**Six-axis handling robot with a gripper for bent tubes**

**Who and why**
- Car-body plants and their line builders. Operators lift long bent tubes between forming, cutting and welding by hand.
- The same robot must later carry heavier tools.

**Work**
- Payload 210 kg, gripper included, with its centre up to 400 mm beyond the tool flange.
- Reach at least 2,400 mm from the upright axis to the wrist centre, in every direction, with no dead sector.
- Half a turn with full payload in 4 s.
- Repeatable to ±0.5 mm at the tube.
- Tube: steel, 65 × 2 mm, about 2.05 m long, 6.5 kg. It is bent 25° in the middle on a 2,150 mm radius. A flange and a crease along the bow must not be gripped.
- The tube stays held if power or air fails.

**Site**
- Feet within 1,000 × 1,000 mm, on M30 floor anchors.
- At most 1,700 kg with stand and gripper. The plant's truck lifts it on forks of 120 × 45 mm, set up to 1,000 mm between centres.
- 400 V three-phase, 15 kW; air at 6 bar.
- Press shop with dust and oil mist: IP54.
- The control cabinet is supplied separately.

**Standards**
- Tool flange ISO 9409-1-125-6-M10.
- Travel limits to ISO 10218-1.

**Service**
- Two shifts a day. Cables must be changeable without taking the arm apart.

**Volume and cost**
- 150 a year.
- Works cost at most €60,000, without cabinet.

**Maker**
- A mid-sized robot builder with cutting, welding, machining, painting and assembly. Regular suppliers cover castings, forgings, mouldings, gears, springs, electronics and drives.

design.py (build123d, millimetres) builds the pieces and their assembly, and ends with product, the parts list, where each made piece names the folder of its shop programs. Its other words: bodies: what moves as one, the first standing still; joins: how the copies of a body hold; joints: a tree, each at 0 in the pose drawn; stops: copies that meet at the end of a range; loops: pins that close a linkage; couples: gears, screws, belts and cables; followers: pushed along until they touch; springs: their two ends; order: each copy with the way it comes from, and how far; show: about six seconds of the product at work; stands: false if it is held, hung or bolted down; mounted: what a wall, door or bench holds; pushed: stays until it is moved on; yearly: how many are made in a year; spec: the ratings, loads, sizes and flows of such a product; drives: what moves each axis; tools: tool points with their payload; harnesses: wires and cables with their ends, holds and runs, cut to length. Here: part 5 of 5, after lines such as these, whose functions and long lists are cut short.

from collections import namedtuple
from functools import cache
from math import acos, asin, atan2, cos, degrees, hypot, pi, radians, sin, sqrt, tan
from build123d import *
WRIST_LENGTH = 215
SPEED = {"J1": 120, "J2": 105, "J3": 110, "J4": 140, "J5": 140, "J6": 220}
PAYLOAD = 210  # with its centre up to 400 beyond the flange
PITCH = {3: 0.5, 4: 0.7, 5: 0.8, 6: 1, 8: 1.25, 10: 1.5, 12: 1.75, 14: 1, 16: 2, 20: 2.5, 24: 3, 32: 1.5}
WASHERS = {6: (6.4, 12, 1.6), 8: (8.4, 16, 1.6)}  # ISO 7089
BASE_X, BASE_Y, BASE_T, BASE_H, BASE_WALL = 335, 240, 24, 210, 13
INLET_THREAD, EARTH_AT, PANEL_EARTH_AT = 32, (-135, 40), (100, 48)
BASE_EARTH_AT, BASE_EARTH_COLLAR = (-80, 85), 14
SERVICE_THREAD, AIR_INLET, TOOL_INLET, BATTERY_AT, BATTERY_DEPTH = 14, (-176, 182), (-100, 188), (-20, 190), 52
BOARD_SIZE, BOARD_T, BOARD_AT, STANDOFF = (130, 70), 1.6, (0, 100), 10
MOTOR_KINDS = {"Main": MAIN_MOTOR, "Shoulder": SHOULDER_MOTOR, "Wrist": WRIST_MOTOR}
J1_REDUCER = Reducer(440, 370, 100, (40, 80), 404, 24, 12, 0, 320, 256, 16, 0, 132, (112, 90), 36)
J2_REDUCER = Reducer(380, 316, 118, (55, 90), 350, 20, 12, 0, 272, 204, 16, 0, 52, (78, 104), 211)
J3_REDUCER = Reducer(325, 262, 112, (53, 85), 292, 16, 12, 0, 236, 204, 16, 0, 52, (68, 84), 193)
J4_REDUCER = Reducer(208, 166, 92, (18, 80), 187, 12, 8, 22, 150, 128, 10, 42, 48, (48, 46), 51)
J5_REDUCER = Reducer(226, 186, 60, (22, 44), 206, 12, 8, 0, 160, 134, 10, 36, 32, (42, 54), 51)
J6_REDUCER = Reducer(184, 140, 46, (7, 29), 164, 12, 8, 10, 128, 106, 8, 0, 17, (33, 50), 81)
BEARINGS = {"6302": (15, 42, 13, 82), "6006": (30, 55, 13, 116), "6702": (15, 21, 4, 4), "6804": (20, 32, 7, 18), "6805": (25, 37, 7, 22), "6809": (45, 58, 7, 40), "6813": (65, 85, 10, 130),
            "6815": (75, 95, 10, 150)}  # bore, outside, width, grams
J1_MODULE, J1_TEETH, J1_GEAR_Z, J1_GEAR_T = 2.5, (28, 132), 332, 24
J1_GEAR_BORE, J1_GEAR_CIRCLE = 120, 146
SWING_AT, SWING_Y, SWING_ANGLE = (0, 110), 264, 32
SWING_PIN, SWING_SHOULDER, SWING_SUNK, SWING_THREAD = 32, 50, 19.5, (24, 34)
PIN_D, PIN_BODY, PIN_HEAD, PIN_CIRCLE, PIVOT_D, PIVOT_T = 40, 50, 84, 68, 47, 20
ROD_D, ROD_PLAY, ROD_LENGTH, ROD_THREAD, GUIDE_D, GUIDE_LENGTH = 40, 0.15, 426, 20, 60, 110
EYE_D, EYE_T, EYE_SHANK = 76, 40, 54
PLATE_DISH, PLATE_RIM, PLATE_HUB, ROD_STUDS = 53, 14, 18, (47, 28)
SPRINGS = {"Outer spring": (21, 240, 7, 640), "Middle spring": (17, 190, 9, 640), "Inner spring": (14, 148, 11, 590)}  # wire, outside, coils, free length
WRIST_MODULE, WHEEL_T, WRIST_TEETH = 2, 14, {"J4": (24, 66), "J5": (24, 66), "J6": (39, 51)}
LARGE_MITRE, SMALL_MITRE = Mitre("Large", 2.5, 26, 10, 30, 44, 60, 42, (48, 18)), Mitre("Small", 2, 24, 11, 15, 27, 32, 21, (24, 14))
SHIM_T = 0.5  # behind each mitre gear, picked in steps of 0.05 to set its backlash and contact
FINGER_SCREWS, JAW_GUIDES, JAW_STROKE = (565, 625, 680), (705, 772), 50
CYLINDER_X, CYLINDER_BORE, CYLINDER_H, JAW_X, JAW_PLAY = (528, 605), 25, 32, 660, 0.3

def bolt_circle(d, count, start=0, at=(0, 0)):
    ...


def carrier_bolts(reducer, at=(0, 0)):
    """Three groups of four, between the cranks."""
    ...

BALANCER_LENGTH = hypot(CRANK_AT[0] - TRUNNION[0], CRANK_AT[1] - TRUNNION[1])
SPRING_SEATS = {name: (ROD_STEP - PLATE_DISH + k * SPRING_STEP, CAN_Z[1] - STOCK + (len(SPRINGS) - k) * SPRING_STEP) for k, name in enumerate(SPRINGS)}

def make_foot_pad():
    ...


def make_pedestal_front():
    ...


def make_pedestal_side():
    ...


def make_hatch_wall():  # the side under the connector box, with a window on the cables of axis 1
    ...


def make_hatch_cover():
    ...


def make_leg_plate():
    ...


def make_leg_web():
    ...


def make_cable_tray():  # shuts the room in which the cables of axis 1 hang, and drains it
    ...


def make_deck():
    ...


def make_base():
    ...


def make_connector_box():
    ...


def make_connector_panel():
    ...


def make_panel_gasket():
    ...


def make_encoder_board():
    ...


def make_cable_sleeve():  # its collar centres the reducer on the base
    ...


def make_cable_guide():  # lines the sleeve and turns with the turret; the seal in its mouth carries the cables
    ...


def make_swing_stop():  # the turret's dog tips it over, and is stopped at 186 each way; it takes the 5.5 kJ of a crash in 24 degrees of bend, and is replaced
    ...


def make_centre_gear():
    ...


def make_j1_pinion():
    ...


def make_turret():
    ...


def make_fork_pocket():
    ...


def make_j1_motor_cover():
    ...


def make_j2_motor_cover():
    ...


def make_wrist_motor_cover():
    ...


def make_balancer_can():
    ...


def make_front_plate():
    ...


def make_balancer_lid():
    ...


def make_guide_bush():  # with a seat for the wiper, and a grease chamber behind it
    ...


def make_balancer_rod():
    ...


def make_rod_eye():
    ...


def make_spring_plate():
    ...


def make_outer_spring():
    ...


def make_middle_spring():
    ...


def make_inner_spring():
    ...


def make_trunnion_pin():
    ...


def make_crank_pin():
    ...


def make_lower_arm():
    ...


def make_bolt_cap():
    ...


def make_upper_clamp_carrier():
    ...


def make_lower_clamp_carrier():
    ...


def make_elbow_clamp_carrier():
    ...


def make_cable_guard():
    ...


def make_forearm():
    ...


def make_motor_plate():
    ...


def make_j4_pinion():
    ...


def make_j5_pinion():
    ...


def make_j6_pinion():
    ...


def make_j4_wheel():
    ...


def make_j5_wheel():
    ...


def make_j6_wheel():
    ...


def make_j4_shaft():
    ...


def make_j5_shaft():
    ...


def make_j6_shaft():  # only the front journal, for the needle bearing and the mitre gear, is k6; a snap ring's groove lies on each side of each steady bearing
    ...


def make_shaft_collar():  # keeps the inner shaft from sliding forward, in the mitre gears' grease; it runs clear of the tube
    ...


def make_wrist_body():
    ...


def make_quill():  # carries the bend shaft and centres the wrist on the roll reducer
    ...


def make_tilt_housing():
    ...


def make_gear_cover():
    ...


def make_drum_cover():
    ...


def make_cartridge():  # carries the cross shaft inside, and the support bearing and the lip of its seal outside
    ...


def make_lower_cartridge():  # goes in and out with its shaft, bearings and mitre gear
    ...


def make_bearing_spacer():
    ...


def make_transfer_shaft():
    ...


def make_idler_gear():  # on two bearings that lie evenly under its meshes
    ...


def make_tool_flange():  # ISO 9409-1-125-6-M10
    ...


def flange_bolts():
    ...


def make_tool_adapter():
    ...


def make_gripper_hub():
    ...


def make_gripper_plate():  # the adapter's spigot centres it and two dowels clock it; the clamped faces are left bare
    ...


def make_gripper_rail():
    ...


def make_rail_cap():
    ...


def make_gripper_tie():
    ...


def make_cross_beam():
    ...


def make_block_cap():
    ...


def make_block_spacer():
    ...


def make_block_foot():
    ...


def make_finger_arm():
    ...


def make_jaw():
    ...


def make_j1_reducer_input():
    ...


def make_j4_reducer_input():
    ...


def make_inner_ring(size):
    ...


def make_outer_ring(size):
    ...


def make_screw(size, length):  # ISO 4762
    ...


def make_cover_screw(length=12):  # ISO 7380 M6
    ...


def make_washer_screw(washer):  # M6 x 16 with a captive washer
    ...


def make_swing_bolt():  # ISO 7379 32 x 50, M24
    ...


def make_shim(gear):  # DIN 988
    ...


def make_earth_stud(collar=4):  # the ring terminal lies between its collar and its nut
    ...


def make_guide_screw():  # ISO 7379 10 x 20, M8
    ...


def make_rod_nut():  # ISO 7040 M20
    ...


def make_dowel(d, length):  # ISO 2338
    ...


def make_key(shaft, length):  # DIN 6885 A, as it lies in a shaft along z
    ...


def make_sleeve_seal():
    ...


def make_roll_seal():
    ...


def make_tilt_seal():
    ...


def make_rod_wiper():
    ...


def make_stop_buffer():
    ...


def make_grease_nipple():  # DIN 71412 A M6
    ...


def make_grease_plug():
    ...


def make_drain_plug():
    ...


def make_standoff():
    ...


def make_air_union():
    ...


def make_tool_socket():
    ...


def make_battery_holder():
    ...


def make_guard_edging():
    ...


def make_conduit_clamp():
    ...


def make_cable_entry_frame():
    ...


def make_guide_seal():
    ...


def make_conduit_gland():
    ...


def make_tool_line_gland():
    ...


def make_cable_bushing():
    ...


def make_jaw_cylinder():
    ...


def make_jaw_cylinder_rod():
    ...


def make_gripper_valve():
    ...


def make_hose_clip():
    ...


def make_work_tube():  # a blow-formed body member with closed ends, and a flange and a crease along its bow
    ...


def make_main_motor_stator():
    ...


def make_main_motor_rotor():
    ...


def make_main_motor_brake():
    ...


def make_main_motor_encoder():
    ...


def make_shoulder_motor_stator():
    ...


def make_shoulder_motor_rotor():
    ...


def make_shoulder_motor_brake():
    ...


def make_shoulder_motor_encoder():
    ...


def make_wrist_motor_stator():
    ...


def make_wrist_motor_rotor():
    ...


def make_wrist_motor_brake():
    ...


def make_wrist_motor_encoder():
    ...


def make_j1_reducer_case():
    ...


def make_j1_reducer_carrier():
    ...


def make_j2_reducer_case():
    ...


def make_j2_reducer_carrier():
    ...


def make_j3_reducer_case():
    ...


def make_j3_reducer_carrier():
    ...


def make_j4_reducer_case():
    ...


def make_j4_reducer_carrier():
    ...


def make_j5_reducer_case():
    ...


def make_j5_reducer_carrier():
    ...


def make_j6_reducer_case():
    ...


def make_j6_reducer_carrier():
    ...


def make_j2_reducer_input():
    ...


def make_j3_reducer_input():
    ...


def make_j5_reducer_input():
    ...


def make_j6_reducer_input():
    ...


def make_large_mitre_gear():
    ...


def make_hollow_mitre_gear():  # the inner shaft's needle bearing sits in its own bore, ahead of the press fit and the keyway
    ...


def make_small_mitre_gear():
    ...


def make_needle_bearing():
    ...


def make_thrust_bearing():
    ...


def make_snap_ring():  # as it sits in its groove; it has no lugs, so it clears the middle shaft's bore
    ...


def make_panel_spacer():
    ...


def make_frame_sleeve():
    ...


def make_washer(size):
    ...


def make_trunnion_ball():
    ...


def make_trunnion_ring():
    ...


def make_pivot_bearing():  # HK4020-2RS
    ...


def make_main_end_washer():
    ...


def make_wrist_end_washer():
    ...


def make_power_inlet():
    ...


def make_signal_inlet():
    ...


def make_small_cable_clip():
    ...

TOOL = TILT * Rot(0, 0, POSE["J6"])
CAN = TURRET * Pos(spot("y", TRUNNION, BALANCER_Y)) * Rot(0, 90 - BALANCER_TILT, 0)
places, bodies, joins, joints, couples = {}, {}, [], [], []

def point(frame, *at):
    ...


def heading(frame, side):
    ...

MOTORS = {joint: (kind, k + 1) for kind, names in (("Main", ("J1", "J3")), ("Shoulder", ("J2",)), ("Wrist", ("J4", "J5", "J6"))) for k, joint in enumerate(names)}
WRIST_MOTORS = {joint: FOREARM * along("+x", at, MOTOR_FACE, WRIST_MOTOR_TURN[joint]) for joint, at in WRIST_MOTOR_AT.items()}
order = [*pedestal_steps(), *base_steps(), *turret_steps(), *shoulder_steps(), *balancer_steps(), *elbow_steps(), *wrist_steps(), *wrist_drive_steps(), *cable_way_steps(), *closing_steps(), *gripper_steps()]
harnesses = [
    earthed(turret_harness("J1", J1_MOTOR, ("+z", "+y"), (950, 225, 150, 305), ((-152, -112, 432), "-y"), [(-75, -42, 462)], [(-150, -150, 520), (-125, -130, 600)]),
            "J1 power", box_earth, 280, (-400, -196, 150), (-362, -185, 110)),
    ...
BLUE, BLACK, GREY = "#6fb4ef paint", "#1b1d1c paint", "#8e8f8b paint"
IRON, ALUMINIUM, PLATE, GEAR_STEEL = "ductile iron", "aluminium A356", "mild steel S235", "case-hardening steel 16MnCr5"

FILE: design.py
MADE = [
    (PLATE, BLACK, ["Foot pad", "Pedestal front", "Pedestal side", "Leg plate", "Leg web", "Cable tray", "Deck", "Connector panel"]),
    ("structural steel S355", BLACK, ["Swing stop"]),
    (IRON, BLACK, ["Base"]),
    (ALUMINIUM, BLACK, ["Connector box"]),
    (IRON, BLUE, ["Turret", "Fork pocket", "Lower arm", "Balancer can", "Rod eye", "Spring plate", "Wrist body", "Tilt housing"]),
    (ALUMINIUM, BLUE, ["Forearm", "Gear cover", "J1 motor cover", "J2 motor cover", "Wrist motor cover"]),
    ("aluminium 6061-T6", BLUE, ["Motor plate", "Drum cover", "Tool adapter"]),
    (PLATE, BLUE, ["Front plate", "Balancer lid", "Lower clamp carrier", "Upper clamp carrier", "Elbow clamp carrier"]),
    ("steel DC01", BLUE, ["Bolt cap", "Cable guard"]),
    ("PA12", "black plastic", ["Cable guide"]),
    (GEAR_STEEL, "steel", ["Centre gear", "J1 pinion", "J4 pinion", "J5 pinion", "J6 pinion", "J4 wheel", "J5 wheel", "J6 wheel", "Transfer shaft", "Idler gear"]),
    ("hardened shaft steel", "steel", ["J4 shaft", "J5 shaft", "J6 shaft"]),
    ("steel C45", "steel", ["Cable sleeve", "Quill", "Cartridge", "Lower cartridge", "Bearing spacer"]),
    ("steel C45", BLUE, ["Tool flange"]),
    (GEAR_STEEL, BLUE, ["Trunnion pin", "Crank pin"]),
    ("alloy steel 42CrMo4", "chrome", ["Balancer rod"]),
    ("phosphor bronze", "bronze", ["Guide bush", "Shaft collar"]),
    ("foam", "black rubber", ["Panel gasket"]),
    ("spring steel", "blackened steel", list(SPRINGS)),
    (PLATE, GREY, ["Gripper hub", "Gripper plate", "Gripper rail", "Rail cap", "Gripper tie", "Cross beam", "Block cap", "Block foot", "Finger arm", "Jaw"]),
    ("aluminium 6061-T6", GREY, ["Block spacer"]),
    ("FR4", "green plastic", ["Encoder board"]),
    (PLATE, BLACK, ["Hatch wall", "Hatch cover"]),
]
pieces = {name: {"folder": name.lower().replace(" ", "_"), "material": material, "finish": finish} for material, finish, names in MADE for name in names}


def thread(male, d, start, end, at=(0, 0)):
    return {"male": male, "d": d, "pitch": PITCH[d], "from": [*at, start], "to": [*at, end]}


def buy(name, sold_as, grams, material="steel", finish="steel", threads=()):
    pieces[name] = {"bought": sold_as, "material": material, "finish": finish, "grams": grams, **({"threads": list(threads)} if threads else {})}


pieces["Balancer rod"]["threads"] = [thread(True, ROD_THREAD, -5, -ROD_STUDS[0]), thread(True, ROD_THREAD, ROD_LENGTH + 5, ROD_LENGTH + ROD_STUDS[1])]
pieces["Rod eye"]["threads"] = [{"male": False, "d": ROD_THREAD, "pitch": PITCH[ROD_THREAD], "from": [-EYE_SHANK, 0, 0], "to": [-PIVOT_D / 2, 0, 0]}]

for kind, kilowatts, stall, rpm, holding, grams in (("Main", 5.5, 30, 4000, 50, (15500, 8500, 4300, 500)), ("Shoulder", 6.5, 36, 3700, 50, (18400, 10200, 4800, 500)), ("Wrist", 2.5, 12, 4000, 12, (5600, 3000, 1200, 250))):
    motor = MOTOR_KINDS[kind]
    sold_as = (f"AC servo motor {kilowatts} kW 400 V, {stall} N m at stall, {3 * stall} N m peak, {rpm} rpm, {motor.side} flange, IP65, with shaft seal, O-ring, 24 V spring brake {holding} N m"
               " and absolute safety encoder (SIL 2, PL d) that sends two channels on one serial pair")
    buy(f"{kind} motor stator", sold_as, grams[0], finish="black paint")
    buy(f"{kind} motor rotor", sold_as, grams[1], threads=[thread(False, motor.end, motor.reach, motor.reach - 20)])
    buy(f"{kind} motor brake", sold_as, grams[2], finish="dark grey paint")
    buy(f"{kind} motor encoder", sold_as, grams[3], "PA6-GF30", "#b3261e plastic")

REDUCERS = {"J1": (J1_REDUCER, 3140, (34, 42, 4)), "J2": (J2_REDUCER, 6400, (24, 39, 0.7)), "J3": (J3_REDUCER, 4900, (18, 34, 2.2)),
            "J4": (J4_REDUCER, 1360, (6.5, 8, 0.8)), "J5": (J5_REDUCER, 1360, (5.5, 8, 0.6)), "J6": (J6_REDUCER, 735, (2.8, 4.2, 0.1))}  # rated N m; kg of case, carrier and input
for joint, (unit, rated, kilos) in REDUCERS.items():
    sold_as = f"{'hollow ' if joint in ('J1', 'J4') else ''}cycloidal reducer {unit.d} mm, {rated} N m, ratio {unit.ratio}, with two angular-contact main bearings, lip seal and O-rings"
    bolts = flange_bolts() if joint == "J6" else carrier_bolts(unit)
    buy(f"{joint} reducer case", sold_as, 1000 * kilos[0], finish=BLACK if joint == "J1" else BLUE)
    buy(f"{joint} reducer carrier", sold_as, 1000 * kilos[1], threads=[thread(False, unit.bolt, 0, -2 * unit.bolt, at) for at in bolts if not unit.through])
    buy(f"{joint} reducer input", sold_as, 1000 * kilos[2], threads=[thread(False, 8, BASE_H - J1_GEAR_Z, BASE_H - J1_GEAR_Z + 10, at) for at in bolt_circle(J1_GEAR_CIRCLE, 6) if joint == "J1"])

for size, (bore, outside, width, grams) in BEARINGS.items():
    sold_as = f"sealed ball bearing {size}-2RS{' C3' if size in ('6006', '6805', '6809', '6813', '6815') else ''}, {bore} x {outside} x {width}"
    for part, share in (("inner", 0.35), ("outer", 0.65)):
        buy(f"Bearing {size} {part} ring", sold_as, round(share * grams))
for part, grams in (("inner", 80), ("outer", 70)):
    buy(f"Bearing GE30 {part} ring", "sealed maintenance-free spherical plain bearing GE30-UK-2RS, 30 x 47 x 22", grams)
for name in places:
    kind, _, size = name.partition(" ")
    if kind in ("Screw", "Dowel", "Key"):
        pieces[name] = {"bought": {"Screw": "ISO4762 ", "Dowel": "ISO2338 ", "Key": "parallel key DIN6885 A "}[kind] + size.split()[0], "material": "steel", "finish": "blackened steel" if kind == "Screw" else "steel"}
pieces["Cover screw"] = {"bought": "ISO7380 M6x12", "finish": BLUE}
pieces |= {f"Washer M{size}": {"bought": f"ISO7089 M{size}"} for size in WASHERS}
pieces["Rod nut"] = {"bought": "ISO7040 M20"}
for name, washer, grams in (("Washer screw", 18, 8), ("Idler screw", 24, 10)):
    buy(name, f"button head screw M6 x 16 with a captive washer of {washer} and a locking patch", grams, finish=BLUE if washer == 18 else "steel", threads=[thread(True, 6, 0, -14.4)])
buy("Swing bolt", "fitted bolt M24 with a 32 x 50 shoulder and a locking patch, class 12.9", 640, finish="blackened steel", threads=[thread(True, SWING_THREAD[0], -SWING_SHOULDER, -SWING_SHOULDER - SWING_THREAD[1])])
buy("Earth stud", "brass earth stud M5 with a serrated collar and nut", 5, "brass", "brass", [thread(True, 5, 0, -7)])
buy("Long earth stud", "brass earth stud M5 with a serrated collar 14 high and nut", 9, "brass", "brass", [thread(True, 5, 0, -7)])
for gear, grams in ((LARGE_MITRE, (330, 2.6)), (SMALL_MITRE, (105, 0.7))):
    buy(f"{gear.name} mitre gear", f"stock mitre gear, module {gear.module}, {gear.teeth} teeth, case hardened and lapped in pairs, bore {gear.bore} with keyway, ground to order for a press fit", grams[0])
    buy(f"{gear.name} shim", f"shim ring DIN 988 {gear.bore} x {gear.shim} x {SHIM_T}", grams[1])
buy("Hollow mitre gear", "mitre gear with a long hub, module 2.5, 26 teeth, case hardened and lapped with its mate, bored to order: 30 with keyway for a press fit, and 21", 460)
buy("Needle bearing", "drawn cup needle bearing HK1512, 15 x 21 x 12", 11)
buy("Thrust bearing", "needle thrust bearing AXK1528 with two washers, 15 x 28 x 4", 10)
buy("Snap ring", "flat wire snap ring SW 15 for shafts, 1.2 x 1.75, groove 14.4 x 1.3", 0.8, "spring steel", "blackened steel")
pieces["Snap ring"]["flexible"] = True
buy("Pivot bearing", "sealed drawn cup needle bearing HK4020-2RS, 40 x 47 x 20", 48)
buy("Rod wiper", "rod wiper 40 x 48 x 4, nbr", 4, "rubber NBR", "black rubber")
buy("Main end washer", "shaft end washer 9 x 42 x 5", 52)
buy("Wrist end washer", "shaft end washer 6.6 x 28 x 3", 14)
buy("Sleeve seal", "rotary shaft seal 100 x 125 x 12, type A, nbr", 80, "rubber NBR", "black rubber")
buy("Roll seal", "rotary shaft seal 65 x 80 x 8, type A, nbr", 25, "rubber NBR", "black rubber")
buy("Tilt seal", "rotary shaft seal 80 x 95 x 8, type A, nbr", 30, "rubber NBR", "black rubber")
buy("Frame sleeve", "steel round spacer M6 x 14, plain, outside 10", 5, finish="zinc steel")
buy("Panel spacer", "aluminium round spacer M6 x 2, plain, outside 10", 0.3, "aluminium", "aluminium")
buy("Stop buffer", "polyurethane stop buffer 40 x 20 with M8 stud", 55, "TPU", BLUE, [thread(True, 8, 0, -13)])
buy("Grease nipple", "cone-head lubricating nipple M6", 3, finish="zinc steel", threads=[thread(True, 6, 0, -5.5)])
buy("Grease plug", "screw plug M6 with a bonded sealing ring", 4, finish=BLUE, threads=[thread(True, 6, 0, -6)])
buy("Drain plug", "screw plug M10 with a bonded sealing ring", 11, finish="blackened steel", threads=[thread(True, 10, 0, -8)])
buy("Standoff", "brass board spacer M3, 10 high, with stud", 2, "brass", "brass", [thread(True, 3, 0, -6), thread(False, 3, STANDOFF, STANDOFF - 7)])
buy("Power inlet", "circular power connector 630 V 25 A, M32 panel socket with spring terminals and its keyed plug", 260, "aluminium", BLACK, [thread(True, INLET_THREAD, 0, -14)])
buy("Signal inlet", "circular signal connector 60 V 3 A, M32 panel socket with its keyed plug", 240, "aluminium", BLACK, [thread(True, INLET_THREAD, 0, -14)])
buy("Air union", "bulkhead union M14 x 1, push-in for hose 6 at both ends", 22, "brass", "nickel", [thread(True, SERVICE_THREAD, 0, -18)])
buy("Tool socket", "feed-through connector M14 x 1, with an M8 3-pole socket at both ends, 60 V 3 A", 24, "brass", "nickel", [thread(True, SERVICE_THREAD, 0, -18)])
buy("Battery holder", "panel battery holder M32 with a sealed screw cap and leads, with a primary C cell 3.6 V 8.5 Ah", 85, "PA6", "black plastic", [thread(True, INLET_THREAD, 0, -10)])
buy("Guard edging", "clip-on edge protector for 2 mm sheet", 12, "PVC", "#6fb4ef plastic")
buy("Conduit clamp", "hinged conduit clamp for 38", 110, "PA6", "#6fb4ef plastic")
buy("Conduit gland", "snap-in conduit gland for 38", 30, "PA6", "#6fb4ef plastic")
buy("Cable bushing", "snap-in cable grommet for a hole of 38", 6, "PA6", "black plastic")
buy("Tool line gland", "snap-in cable gland 11, for a hole of 20", 8, "PA6", "grey plastic")
buy("Cable entry frame", "split cable entry frame with three strain relief grommets", 150, "PA6", "black plastic")
buy("Guide seal", "split rubber press seal for a bore of 80, nbr, with flanged pressure plates, holed for its cables", 330, "rubber NBR", "black rubber")
buy("Small cable clip", "stand-off cable clip 11", 10, "PA6", "black plastic")
CYLINDER = "free-mount air cylinder 25 x 50, 6 bar, double-acting"
buy("Jaw cylinder", CYLINDER, 180, "aluminium", "dark grey paint")
buy("Jaw cylinder rod", CYLINDER, 85, "stainless steel", "stainless steel", [thread(True, 8, JAW_X - CYLINDER_X[0], JAW_X - CYLINDER_X[0] + 11)])
buy("Guide screw", "fitted bolt M8 with a 10 x 20 shoulder and a locking patch", 26, finish="blackened steel", threads=[thread(True, 8, -20, -33)])
buy("Gripper valve", "pneumatic solenoid valve 5/2, 24 V DC, spring return, with check valve and four push-in outlets", 190, "aluminium", "aluminium")
buy("Hose clip", "self-adhesive hose clip 8", 2, "PA6", "grey plastic")
buy("Work tube", "blow-formed steel tube 65 x 2, the line's work", 6500, finish=GREY)
pieces["Work tube"]["prop"] = True


def geared(follows, drive, ratio, follower, driver, **more):
    couples.append({"follows": follows, "drive": drive, "ratio": ratio, "between": [follower, driver], **more})


for joint, follows in (("J1", "J1 centre gear"), ("J2", "J2 rotor"), ("J3", "J3 rotor"), ("J4", "J4 shaft"), ("J5", "J5 input"), ("J6", "J6 input")):
    geared(follows, joint, REDUCERS[joint][0].ratio * (-1 if joint == "J5" else 1), f"{joint} reducer input-1", f"{joint} reducer carrier-1", unit=True)
geared("J1 rotor", "J1 centre gear", J1_TEETH[1] / J1_TEETH[0], "J1 pinion-1", "Centre gear-1")
geared("J5 shaft", "J5 input", 1 / J5_REDUCER.ratio - 1, "Hollow mitre gear-1", "Large mitre gear-1")  # 1 : 1 in the wrist body, where 51 turns against the case are 50
geared("lower shaft", "J6 input", -1, "Small mitre gear-3", "Small mitre gear-4")
geared("idler", "lower shaft", -1, "Idler gear-1", "Transfer shaft-2")
geared("cross shaft", "idler", -1, "Transfer shaft-1", "Idler gear-1")
geared("J6 shaft", "cross shaft", 1, "Small mitre gear-1", "Small mitre gear-2")
for joint in WRIST_MOTORS:
    geared(f"{joint} rotor", f"{joint} shaft", -WRIST_TEETH[joint][1] / WRIST_TEETH[joint][0], f"{joint} pinion-1", f"{joint} wheel-1")

# The wrist is coupled: the roll carries the inner shafts round, and the bend the cross shaft; the controller turns their motors along.
COUPLED = {"J5": {"with": "J4"}, "J6": {"with": "J5"}}
# Each rating is the reducer's; its motor and gearing give as much at standstill, at 85% efficiency. Top speeds are short peaks of a move. The payload includes the gripper.
# With the forearm level, weight and the payload at the flange ask 3.8 kN m of the elbow, and 3.8 + 5.7 sin J2 of the shoulder.
# The balancer leaves 4.6 kN m of that at most, over the whole range; the shoulder's brake holds 10.5.
# A load centre 400 beyond the flange adds 0.8 to both: the shoulder then holds 85% of its rating, and the elbow at most 97%.
# The train of axis 6 carries 10.7 N m at the rating and 27 at the peak; its five meshes add about 0.9 minutes of arc at the flange.
drives = [{"joint": joint, "by": [f"{kind} motor stator-{k}", f"{kind} motor rotor-{k}"], "rated": REDUCERS[joint][1], "peak": 2.5 * REDUCERS[joint][1], "speed": SPEED[joint], "brake": True, **COUPLED.get(joint, {})}
          for joint, (kind, k) in sorted(MOTORS.items())]
drives += [{"joint": jaw, "by": [f"Jaw cylinder-{k}", f"Jaw cylinder rod-{k}"], "rated": 265, "peak": 295, "speed": 200} for k, jaw in ((1, "left jaw"), (2, "right jaw"))]

if __name__ == "__main__":
    assembly = Compound(children=[
        *[place * make_foot_pad() for place in places["Foot pad"]],  # Foot pad
        *[place * make_pedestal_front() for place in places["Pedestal front"]],  # Pedestal front
        *[place * make_leg_web() for place in places["Leg web"]],  # Leg web
        *[place * make_leg_plate() for place in places["Leg plate"]],  # Leg plate
        *[place * make_pedestal_side() for place in places["Pedestal side"]],  # Pedestal side
        *[place * make_cable_tray() for place in places["Cable tray"]],  # Cable tray
        *[place * make_deck() for place in places["Deck"]],  # Deck
        *[place * make_dowel(16, 30) for place in places["Dowel 16x30"]],  # Dowel 16x30
        *[place * make_hatch_wall() for place in places["Hatch wall"]],  # Hatch wall
        *[place * make_hatch_cover() for place in places["Hatch cover"]],  # Hatch cover
        *[place * make_turret() for place in places["Turret"]],  # Turret
        *[place * make_sleeve_seal() for place in places["Sleeve seal"]],  # Sleeve seal
        *[place * make_j1_reducer_carrier() for place in places["J1 reducer carrier"]],  # J1 reducer carrier
        *[place * make_j1_reducer_case() for place in places["J1 reducer case"]],  # J1 reducer case
        *[place * make_j1_reducer_input() for place in places["J1 reducer input"]],  # J1 reducer input
        *[place * make_centre_gear() for place in places["Centre gear"]],  # Centre gear
        *[place * make_screw(8, 25) for place in places["Screw M8x25 with thread lock"]],  # Screw M8x25 with thread lock
        *[place * make_screw(12, 60) for place in places["Screw M12x60"]],  # Screw M12x60
        *[place * make_base() for place in places["Base"]],  # Base
        *[place * make_cable_sleeve() for place in places["Cable sleeve"]],  # Cable sleeve
        *[place * make_screw(16, 70) for place in places["Screw M16x70"]],  # Screw M16x70
        *[place * make_screw(20, 100) for place in places["Screw M20x100"]],  # Screw M20x100
        *[place * make_swing_stop() for place in places["Swing stop"]],  # Swing stop
        *[place * make_swing_bolt() for place in places["Swing bolt"]],  # Swing bolt

        *[place * make_connector_box() for place in places["Connector box"]],  # Connector box
        *[place * make_earth_stud() for place in places["Earth stud"]],  # Earth stud
        *[place * make_cable_entry_frame() for place in places["Cable entry frame"]],  # Cable entry frame
        *[place * make_washer(8) for place in places["Washer M8"]],  # Washer M8
        *[place * make_earth_stud(BASE_EARTH_COLLAR) for place in places["Long earth stud"]],  # Long earth stud
        *[place * make_frame_sleeve() for place in places["Frame sleeve"]],  # Frame sleeve
        *[place * make_washer(6) for place in places["Washer M6"]],  # Washer M6
        *[place * make_screw(6, 25) for place in places["Screw M6x25"]],  # Screw M6x25
        *[place * make_drain_plug() for place in places["Drain plug"]],  # Drain plug
        *[place * make_fork_pocket() for place in places["Fork pocket"]],  # Fork pocket
        *[place * make_screw(12, 40) for place in places["Screw M12x40"]],  # Screw M12x40
        *[place * make_guide_seal() for place in places["Guide seal"]],  # Guide seal
        *[place * make_cover_screw() for place in places["Cover screw"]],  # Cover screw
        *[place * make_small_cable_clip() for place in places["Small cable clip"]],  # Small cable clip
        *[place * make_cable_guide() for place in places["Cable guide"]],  # Cable guide
        *[place * make_stop_buffer() for place in places["Stop buffer"]],  # Stop buffer
        *[place * make_grease_nipple() for place in places["Grease nipple"]],  # Grease nipple
        *[place * make_grease_plug() for place in places["Grease plug"]],  # Grease plug
        *[place * make_main_motor_stator() for place in places["Main motor stator"]],  # Main motor stator
        *[place * make_main_motor_brake() for place in places["Main motor brake"]],  # Main motor brake
        *[place * make_main_motor_encoder() for place in places["Main motor encoder"]],  # Main motor encoder
        *[place * make_main_motor_rotor() for place in places["Main motor rotor"]],  # Main motor rotor
        *[place * make_j1_pinion() for place in places["J1 pinion"]],  # J1 pinion
        *[place * make_main_end_washer() for place in places["Main end washer"]],  # Main end washer
        *[place * make_screw(12, 35) for place in places["Screw M12x35"]],  # Screw M12x35
        *[place * make_j2_reducer_case() for place in places["J2 reducer case"]],  # J2 reducer case
        *[place * make_j2_reducer_carrier() for place in places["J2 reducer carrier"]],  # J2 reducer carrier
        *[place * make_screw(12, 55) for place in places["Screw M12x55"]],  # Screw M12x55
        *[place * make_lower_arm() for place in places["Lower arm"]],  # Lower arm
        *[place * make_screw(16, 50) for place in places["Screw M16x50"]],  # Screw M16x50
        *[place * make_bolt_cap() for place in places["Bolt cap"]],  # Bolt cap
        *[place * make_shoulder_motor_stator() for place in places["Shoulder motor stator"]],  # Shoulder motor stator
        *[place * make_shoulder_motor_rotor() for place in places["Shoulder motor rotor"]],  # Shoulder motor rotor
        *[place * make_shoulder_motor_brake() for place in places["Shoulder motor brake"]],  # Shoulder motor brake
        *[place * make_shoulder_motor_encoder() for place in places["Shoulder motor encoder"]],  # Shoulder motor encoder
        *[place * make_j2_reducer_input() for place in places["J2 reducer input"]],  # J2 reducer input
        *[place * make_screw(12, 40) for place in places["Screw M12x40 with thread lock"]],  # Screw M12x40 with thread lock
        *[place * make_front_plate() for place in places["Front plate"]],  # Front plate
        *[place * make_guide_bush() for place in places["Guide bush"]],  # Guide bush
        *[place * make_rod_wiper() for place in places["Rod wiper"]],  # Rod wiper
        *[place * make_balancer_rod() for place in places["Balancer rod"]],  # Balancer rod
        *[place * make_rod_eye() for place in places["Rod eye"]],  # Rod eye
        *[place * make_pivot_bearing() for place in places["Pivot bearing"]],  # Pivot bearing
        *[place * make_outer_spring() for place in places["Outer spring"]],  # Outer spring
        *[place * make_middle_spring() for place in places["Middle spring"]],  # Middle spring
        *[place * make_inner_spring() for place in places["Inner spring"]],  # Inner spring
        *[place * make_spring_plate() for place in places["Spring plate"]],  # Spring plate
        *[place * make_rod_nut() for place in places["Rod nut"]],  # Rod nut
        *[place * make_balancer_can() for place in places["Balancer can"]],  # Balancer can
        *[place * make_screw(16, 40) for place in places["Screw M16x40"]],  # Screw M16x40
        *[place * make_balancer_lid() for place in places["Balancer lid"]],  # Balancer lid
        *[place * make_trunnion_ball() for place in places["Bearing GE30 inner ring"]],  # Bearing GE30 inner ring
        *[place * make_trunnion_ring() for place in places["Bearing GE30 outer ring"]],  # Bearing GE30 outer ring
        *[place * make_trunnion_pin() for place in places["Trunnion pin"]],  # Trunnion pin
        *[place * make_screw(6, 16) for place in places["Screw M6x16 with thread lock"]],  # Screw M6x16 with thread lock
        *[place * make_crank_pin() for place in places["Crank pin"]],  # Crank pin
        *[place * make_forearm() for place in places["Forearm"]],  # Forearm
        *[place * make_roll_seal() for place in places["Roll seal"]],  # Roll seal
        *[place * make_j3_reducer_case() for place in places["J3 reducer case"]],  # J3 reducer case
        *[place * make_j3_reducer_carrier() for place in places["J3 reducer carrier"]],  # J3 reducer carrier
        *[place * make_j3_reducer_input() for place in places["J3 reducer input"]],  # J3 reducer input
        *[place * make_key(50, 40) for place in places["Key 14x6x40"]],  # Key 14x6x40
        *[place * make_key(50, 25) for place in places["Key 14x6x25"]],  # Key 14x6x25
        *[place * make_key(30, 40) for place in places["Key 8x5x40"]],  # Key 8x5x40
        *[place * make_key(30, 18) for place in places["Key 8x5x18"]],  # Key 8x5x18
        *[place * make_key(15, 40) for place in places["Key 5x5x40"]],  # Key 5x5x40
        *[place * make_key(15, 14) for place in places["Key 5x5x14"]],  # Key 5x5x14
        *[place * make_quill() for place in places["Quill"]],  # Quill
        *[place * make_inner_ring("6006") for place in places["Bearing 6006 inner ring"]],  # Bearing 6006 inner ring
        *[place * make_outer_ring("6006") for place in places["Bearing 6006 outer ring"]],  # Bearing 6006 outer ring
        *[place * make_j5_shaft() for place in places["J5 shaft"]],  # J5 shaft
        *[place * make_hollow_mitre_gear() for place in places["Hollow mitre gear"]],  # Hollow mitre gear
        *[place * make_needle_bearing() for place in places["Needle bearing"]],  # Needle bearing
        *[place * make_inner_ring("6702") for place in places["Bearing 6702 inner ring"]],  # Bearing 6702 inner ring
        *[place * make_outer_ring("6702") for place in places["Bearing 6702 outer ring"]],  # Bearing 6702 outer ring
        *[place * make_j6_shaft() for place in places["J6 shaft"]],  # J6 shaft
        *[place * make_snap_ring() for place in places["Snap ring"]],  # Snap ring
        *[place * make_shaft_collar() for place in places["Shaft collar"]],  # Shaft collar
        *[place * make_thrust_bearing() for place in places["Thrust bearing"]],  # Thrust bearing
        *[place * make_shim(LARGE_MITRE) for place in places["Large shim"]],  # Large shim
        *[place * make_large_mitre_gear() for place in places["Large mitre gear"]],  # Large mitre gear
        *[place * make_shim(SMALL_MITRE) for place in places["Small shim"]],  # Small shim
        *[place * make_small_mitre_gear() for place in places["Small mitre gear"]],  # Small mitre gear
        *[place * make_cartridge() for place in places["Cartridge"]],  # Cartridge
        *[place * make_lower_cartridge() for place in places["Lower cartridge"]],  # Lower cartridge
        *[place * make_screw(5, 16) for place in places["Screw M5x16 with thread lock"]],  # Screw M5x16 with thread lock
        *[place * make_inner_ring("6302") for place in places["Bearing 6302 inner ring"]],  # Bearing 6302 inner ring
        *[place * make_outer_ring("6302") for place in places["Bearing 6302 outer ring"]],  # Bearing 6302 outer ring
        *[place * make_inner_ring("6804") for place in places["Bearing 6804 inner ring"]],  # Bearing 6804 inner ring
        *[place * make_outer_ring("6804") for place in places["Bearing 6804 outer ring"]],  # Bearing 6804 outer ring
        *[place * make_transfer_shaft() for place in places["Transfer shaft"]],  # Transfer shaft
        *[place * make_bearing_spacer() for place in places["Bearing spacer"]],  # Bearing spacer
        *[place * make_washer_screw(18) for place in places["Washer screw"]],  # Washer screw
        *[place * make_washer_screw(24) for place in places["Idler screw"]],  # Idler screw
        *[place * make_j4_reducer_case() for place in places["J4 reducer case"]],  # J4 reducer case
        *[place * make_j4_reducer_carrier() for place in places["J4 reducer carrier"]],  # J4 reducer carrier
        *[place * make_j4_reducer_input() for place in places["J4 reducer input"]],  # J4 reducer input
        *[place * make_j4_shaft() for place in places["J4 shaft"]],  # J4 shaft
        *[place * make_wrist_body() for place in places["Wrist body"]],  # Wrist body
        *[place * make_screw(10, 60) for place in places["Screw M10x60"]],  # Screw M10x60
        *[place * make_screw(8, 60) for place in places["Screw M8x60"]],  # Screw M8x60
        *[place * make_tilt_housing() for place in places["Tilt housing"]],  # Tilt housing
        *[place * make_tilt_seal() for place in places["Tilt seal"]],  # Tilt seal
        *[place * make_j6_reducer_case() for place in places["J6 reducer case"]],  # J6 reducer case
        *[place * make_j6_reducer_carrier() for place in places["J6 reducer carrier"]],  # J6 reducer carrier
        *[place * make_j6_reducer_input() for place in places["J6 reducer input"]],  # J6 reducer input
        *[place * make_screw(8, 25) for place in places["Screw M8x25"]],  # Screw M8x25
        *[place * make_screw(4, 25) for place in places["Screw M4x25 with thread lock"]],  # Screw M4x25 with thread lock
        *[place * make_inner_ring("6815") for place in places["Bearing 6815 inner ring"]],  # Bearing 6815 inner ring
        *[place * make_outer_ring("6815") for place in places["Bearing 6815 outer ring"]],  # Bearing 6815 outer ring
        *[place * make_j5_reducer_case() for place in places["J5 reducer case"]],  # J5 reducer case
        *[place * make_j5_reducer_carrier() for place in places["J5 reducer carrier"]],  # J5 reducer carrier
        *[place * make_j5_reducer_input() for place in places["J5 reducer input"]],  # J5 reducer input
        *[place * make_screw(10, 50) for place in places["Screw M10x50"]],  # Screw M10x50
        *[place * make_drum_cover() for place in places["Drum cover"]],  # Drum cover
        *[place * make_dowel(6, 20) for place in places["Dowel 6x20"]],  # Dowel 6x20
        *[place * make_gear_cover() for place in places["Gear cover"]],  # Gear cover
        *[place * make_idler_gear() for place in places["Idler gear"]],  # Idler gear
        *[place * make_screw(6, 40) for place in places["Screw M6x40"]],  # Screw M6x40
        *[place * make_tool_flange() for place in places["Tool flange"]],  # Tool flange
        *[place * make_inner_ring("6813") for place in places["Bearing 6813 inner ring"]],  # Bearing 6813 inner ring
        *[place * make_outer_ring("6813") for place in places["Bearing 6813 outer ring"]],  # Bearing 6813 outer ring
        *[place * make_j4_wheel() for place in places["J4 wheel"]],  # J4 wheel
        *[place * make_inner_ring("6809") for place in places["Bearing 6809 inner ring"]],  # Bearing 6809 inner ring
        *[place * make_outer_ring("6809") for place in places["Bearing 6809 outer ring"]],  # Bearing 6809 outer ring
        *[place * make_j5_wheel() for place in places["J5 wheel"]],  # J5 wheel
        *[place * make_inner_ring("6805") for place in places["Bearing 6805 inner ring"]],  # Bearing 6805 inner ring
        *[place * make_outer_ring("6805") for place in places["Bearing 6805 outer ring"]],  # Bearing 6805 outer ring
        *[place * make_j6_wheel() for place in places["J6 wheel"]],  # J6 wheel
        *[place * make_conduit_gland() for place in places["Conduit gland"]],  # Conduit gland
        *[place * make_cable_bushing() for place in places["Cable bushing"]],  # Cable bushing
        *[place * make_air_union() for place in places["Air union"]],  # Air union
        *[place * make_tool_socket() for place in places["Tool socket"]],  # Tool socket
        *[place * make_motor_plate() for place in places["Motor plate"]],  # Motor plate
        *[place * make_wrist_motor_stator() for place in places["Wrist motor stator"]],  # Wrist motor stator
        *[place * make_wrist_motor_brake() for place in places["Wrist motor brake"]],  # Wrist motor brake
        *[place * make_wrist_motor_encoder() for place in places["Wrist motor encoder"]],  # Wrist motor encoder
        *[place * make_wrist_motor_rotor() for place in places["Wrist motor rotor"]],  # Wrist motor rotor
        *[place * make_j4_pinion() for place in places["J4 pinion"]],  # J4 pinion
        *[place * make_wrist_end_washer() for place in places["Wrist end washer"]],  # Wrist end washer
        *[place * make_j5_pinion() for place in places["J5 pinion"]],  # J5 pinion
        *[place * make_j6_pinion() for place in places["J6 pinion"]],  # J6 pinion
        *[place * make_conduit_clamp() for place in places["Conduit clamp"]],  # Conduit clamp
        *[place * make_screw(6, 50) for place in places["Screw M6x50"]],  # Screw M6x50
        *[place * make_lower_clamp_carrier() for place in places["Lower clamp carrier"]],  # Lower clamp carrier
        *[place * make_screw(6, 16) for place in places["Screw M6x16"]],  # Screw M6x16
        *[place * make_upper_clamp_carrier() for place in places["Upper clamp carrier"]],  # Upper clamp carrier
        *[place * make_elbow_clamp_carrier() for place in places["Elbow clamp carrier"]],  # Elbow clamp carrier
        *[place * make_connector_panel() for place in places["Connector panel"]],  # Connector panel
        *[place * make_panel_gasket() for place in places["Panel gasket"]],  # Panel gasket
        *[place * make_panel_spacer() for place in places["Panel spacer"]],  # Panel spacer
        *[place * make_power_inlet() for place in places["Power inlet"]],  # Power inlet
        *[place * make_signal_inlet() for place in places["Signal inlet"]],  # Signal inlet
        *[place * make_battery_holder() for place in places["Battery holder"]],  # Battery holder
        *[place * make_standoff() for place in places["Standoff"]],  # Standoff
        *[place * make_encoder_board() for place in places["Encoder board"]],  # Encoder board
        *[place * make_screw(3, 6) for place in places["Screw M3x6"]],  # Screw M3x6
        *[place * make_cable_guard() for place in places["Cable guard"]],  # Cable guard
        *[place * make_guard_edging() for place in places["Guard edging"]],  # Guard edging
        *[place * make_j1_motor_cover() for place in places["J1 motor cover"]],  # J1 motor cover
        *[place * make_j2_motor_cover() for place in places["J2 motor cover"]],  # J2 motor cover
        *[place * make_wrist_motor_cover() for place in places["Wrist motor cover"]],  # Wrist motor cover
        *[place * make_gripper_plate() for place in places["Gripper plate"]],  # Gripper plate
        *[place * make_gripper_rail() for place in places["Gripper rail"]],  # Gripper rail
        *[place * make_rail_cap() for place in places["Rail cap"]],  # Rail cap
        *[place * make_gripper_tie() for place in places["Gripper tie"]],  # Gripper tie
        *[place * make_cross_beam() for place in places["Cross beam"]],  # Cross beam
        *[place * make_block_cap() for place in places["Block cap"]],  # Block cap
        *[place * make_block_spacer() for place in places["Block spacer"]],  # Block spacer
        *[place * make_block_foot() for place in places["Block foot"]],  # Block foot
        *[place * make_screw(8, 80) for place in places["Screw M8x80"]],  # Screw M8x80
        *[place * make_finger_arm() for place in places["Finger arm"]],  # Finger arm
        *[place * make_screw(8, 40) for place in places["Screw M8x40"]],  # Screw M8x40
        *[place * make_jaw_cylinder() for place in places["Jaw cylinder"]],  # Jaw cylinder
        *[place * make_jaw_cylinder_rod() for place in places["Jaw cylinder rod"]],  # Jaw cylinder rod
        *[place * make_jaw() for place in places["Jaw"]],  # Jaw
        *[place * make_screw(5, 40) for place in places["Screw M5x40 with thread lock"]],  # Screw M5x40 with thread lock
        *[place * make_guide_screw() for place in places["Guide screw"]],  # Guide screw
        *[place * make_hose_clip() for place in places["Hose clip"]],  # Hose clip
        *[place * make_gripper_valve() for place in places["Gripper valve"]],  # Gripper valve
        *[place * make_screw(4, 35) for place in places["Screw M4x35"]],  # Screw M4x35
        *[place * make_work_tube() for place in places["Work tube"]],  # Work tube
        *[place * make_tool_line_gland() for place in places["Tool line gland"]],  # Tool line gland
        *[place * make_dowel(10, 20) for place in places["Dowel 10x20"]],  # Dowel 10x20
        *[place * make_dowel(10, 50) for place in places["Dowel 10x50"]],  # Dowel 10x50
        *[place * make_tool_adapter() for place in places["Tool adapter"]],  # Tool adapter
        *[place * make_gripper_hub() for place in places["Gripper hub"]],  # Gripper hub
        *[place * make_screw(10, 110) for place in places["Screw M10x110"]],  # Screw M10x110
    ])

product = {
    "name": "Six-axis industrial robot arm, 210 kg class, with pedestal and tube gripper",
    "yearly": 150,
    "pieces": pieces,
    "bodies": bodies,
    "joins": joins,
    "joints": joints,
    "couples": couples,
    "loops": [{"between": ["balancer rod", "lower arm"], "at": point(CAN, 0, 0, BALANCER_LENGTH), "axis": heading(CAN, "+y")}],
    "springs": [{"copy": f"{name}-1", "from": ["balancer rod", point(CAN, 0, 0, rear)], "to": ["balancer can", point(CAN, 0, 0, front)]} for name, (rear, front) in SPRING_SEATS.items()],
    "stops": [{"joint": "swing stop", "at": at, "between": ["Swing stop-1", "Base-1"]} for at in (0, 2 * SWING_ANGLE)],
    "followers": [{"joint": "swing stop", "between": ["Swing stop-1", "Stop buffer-1", "Stop buffer-2"], "pushed": True}],
    "drives": drives,
    "tools": [{"on": "Tool flange-1", "at": point(TOOL, 0, 0, -WRIST_LENGTH), "payload_kg": PAYLOAD}],
    "harnesses": harnesses,
    "order": order,
    "stands": False,
    "mounted": [f"Foot pad-{k}" for k in range(1, 5)],
    "show": [
        {"move": {"J2": -25, "J3": -5, "J5": 20}, "seconds": 1},
        {"move": {"J1": -190, "J2": -25, "J3": -5, "J4": 60, "J5": -20, "J6": -90}, "seconds": 2},
        {"move": {"J1": -190, "J2": 25, "J3": 10, "J4": 0, "J5": -15, "J6": -52}, "seconds": 1.2},
        {"move": {"left jaw": JAW_STROKE, "right jaw": JAW_STROKE}, "seconds": 0.4},
        {"move": {"left jaw": 0, "right jaw": 0}, "seconds": 0.4},
        {"move": {"J1": 0, "J2": 0, "J3": 0, "J4": 0, "J5": 0, "J6": 0}, "seconds": 2},
    ],
    "spec": {"grams": (1090 + 205 + 75) * 1000, "volts": 400, "watts": 15000, "ip": 54},
}
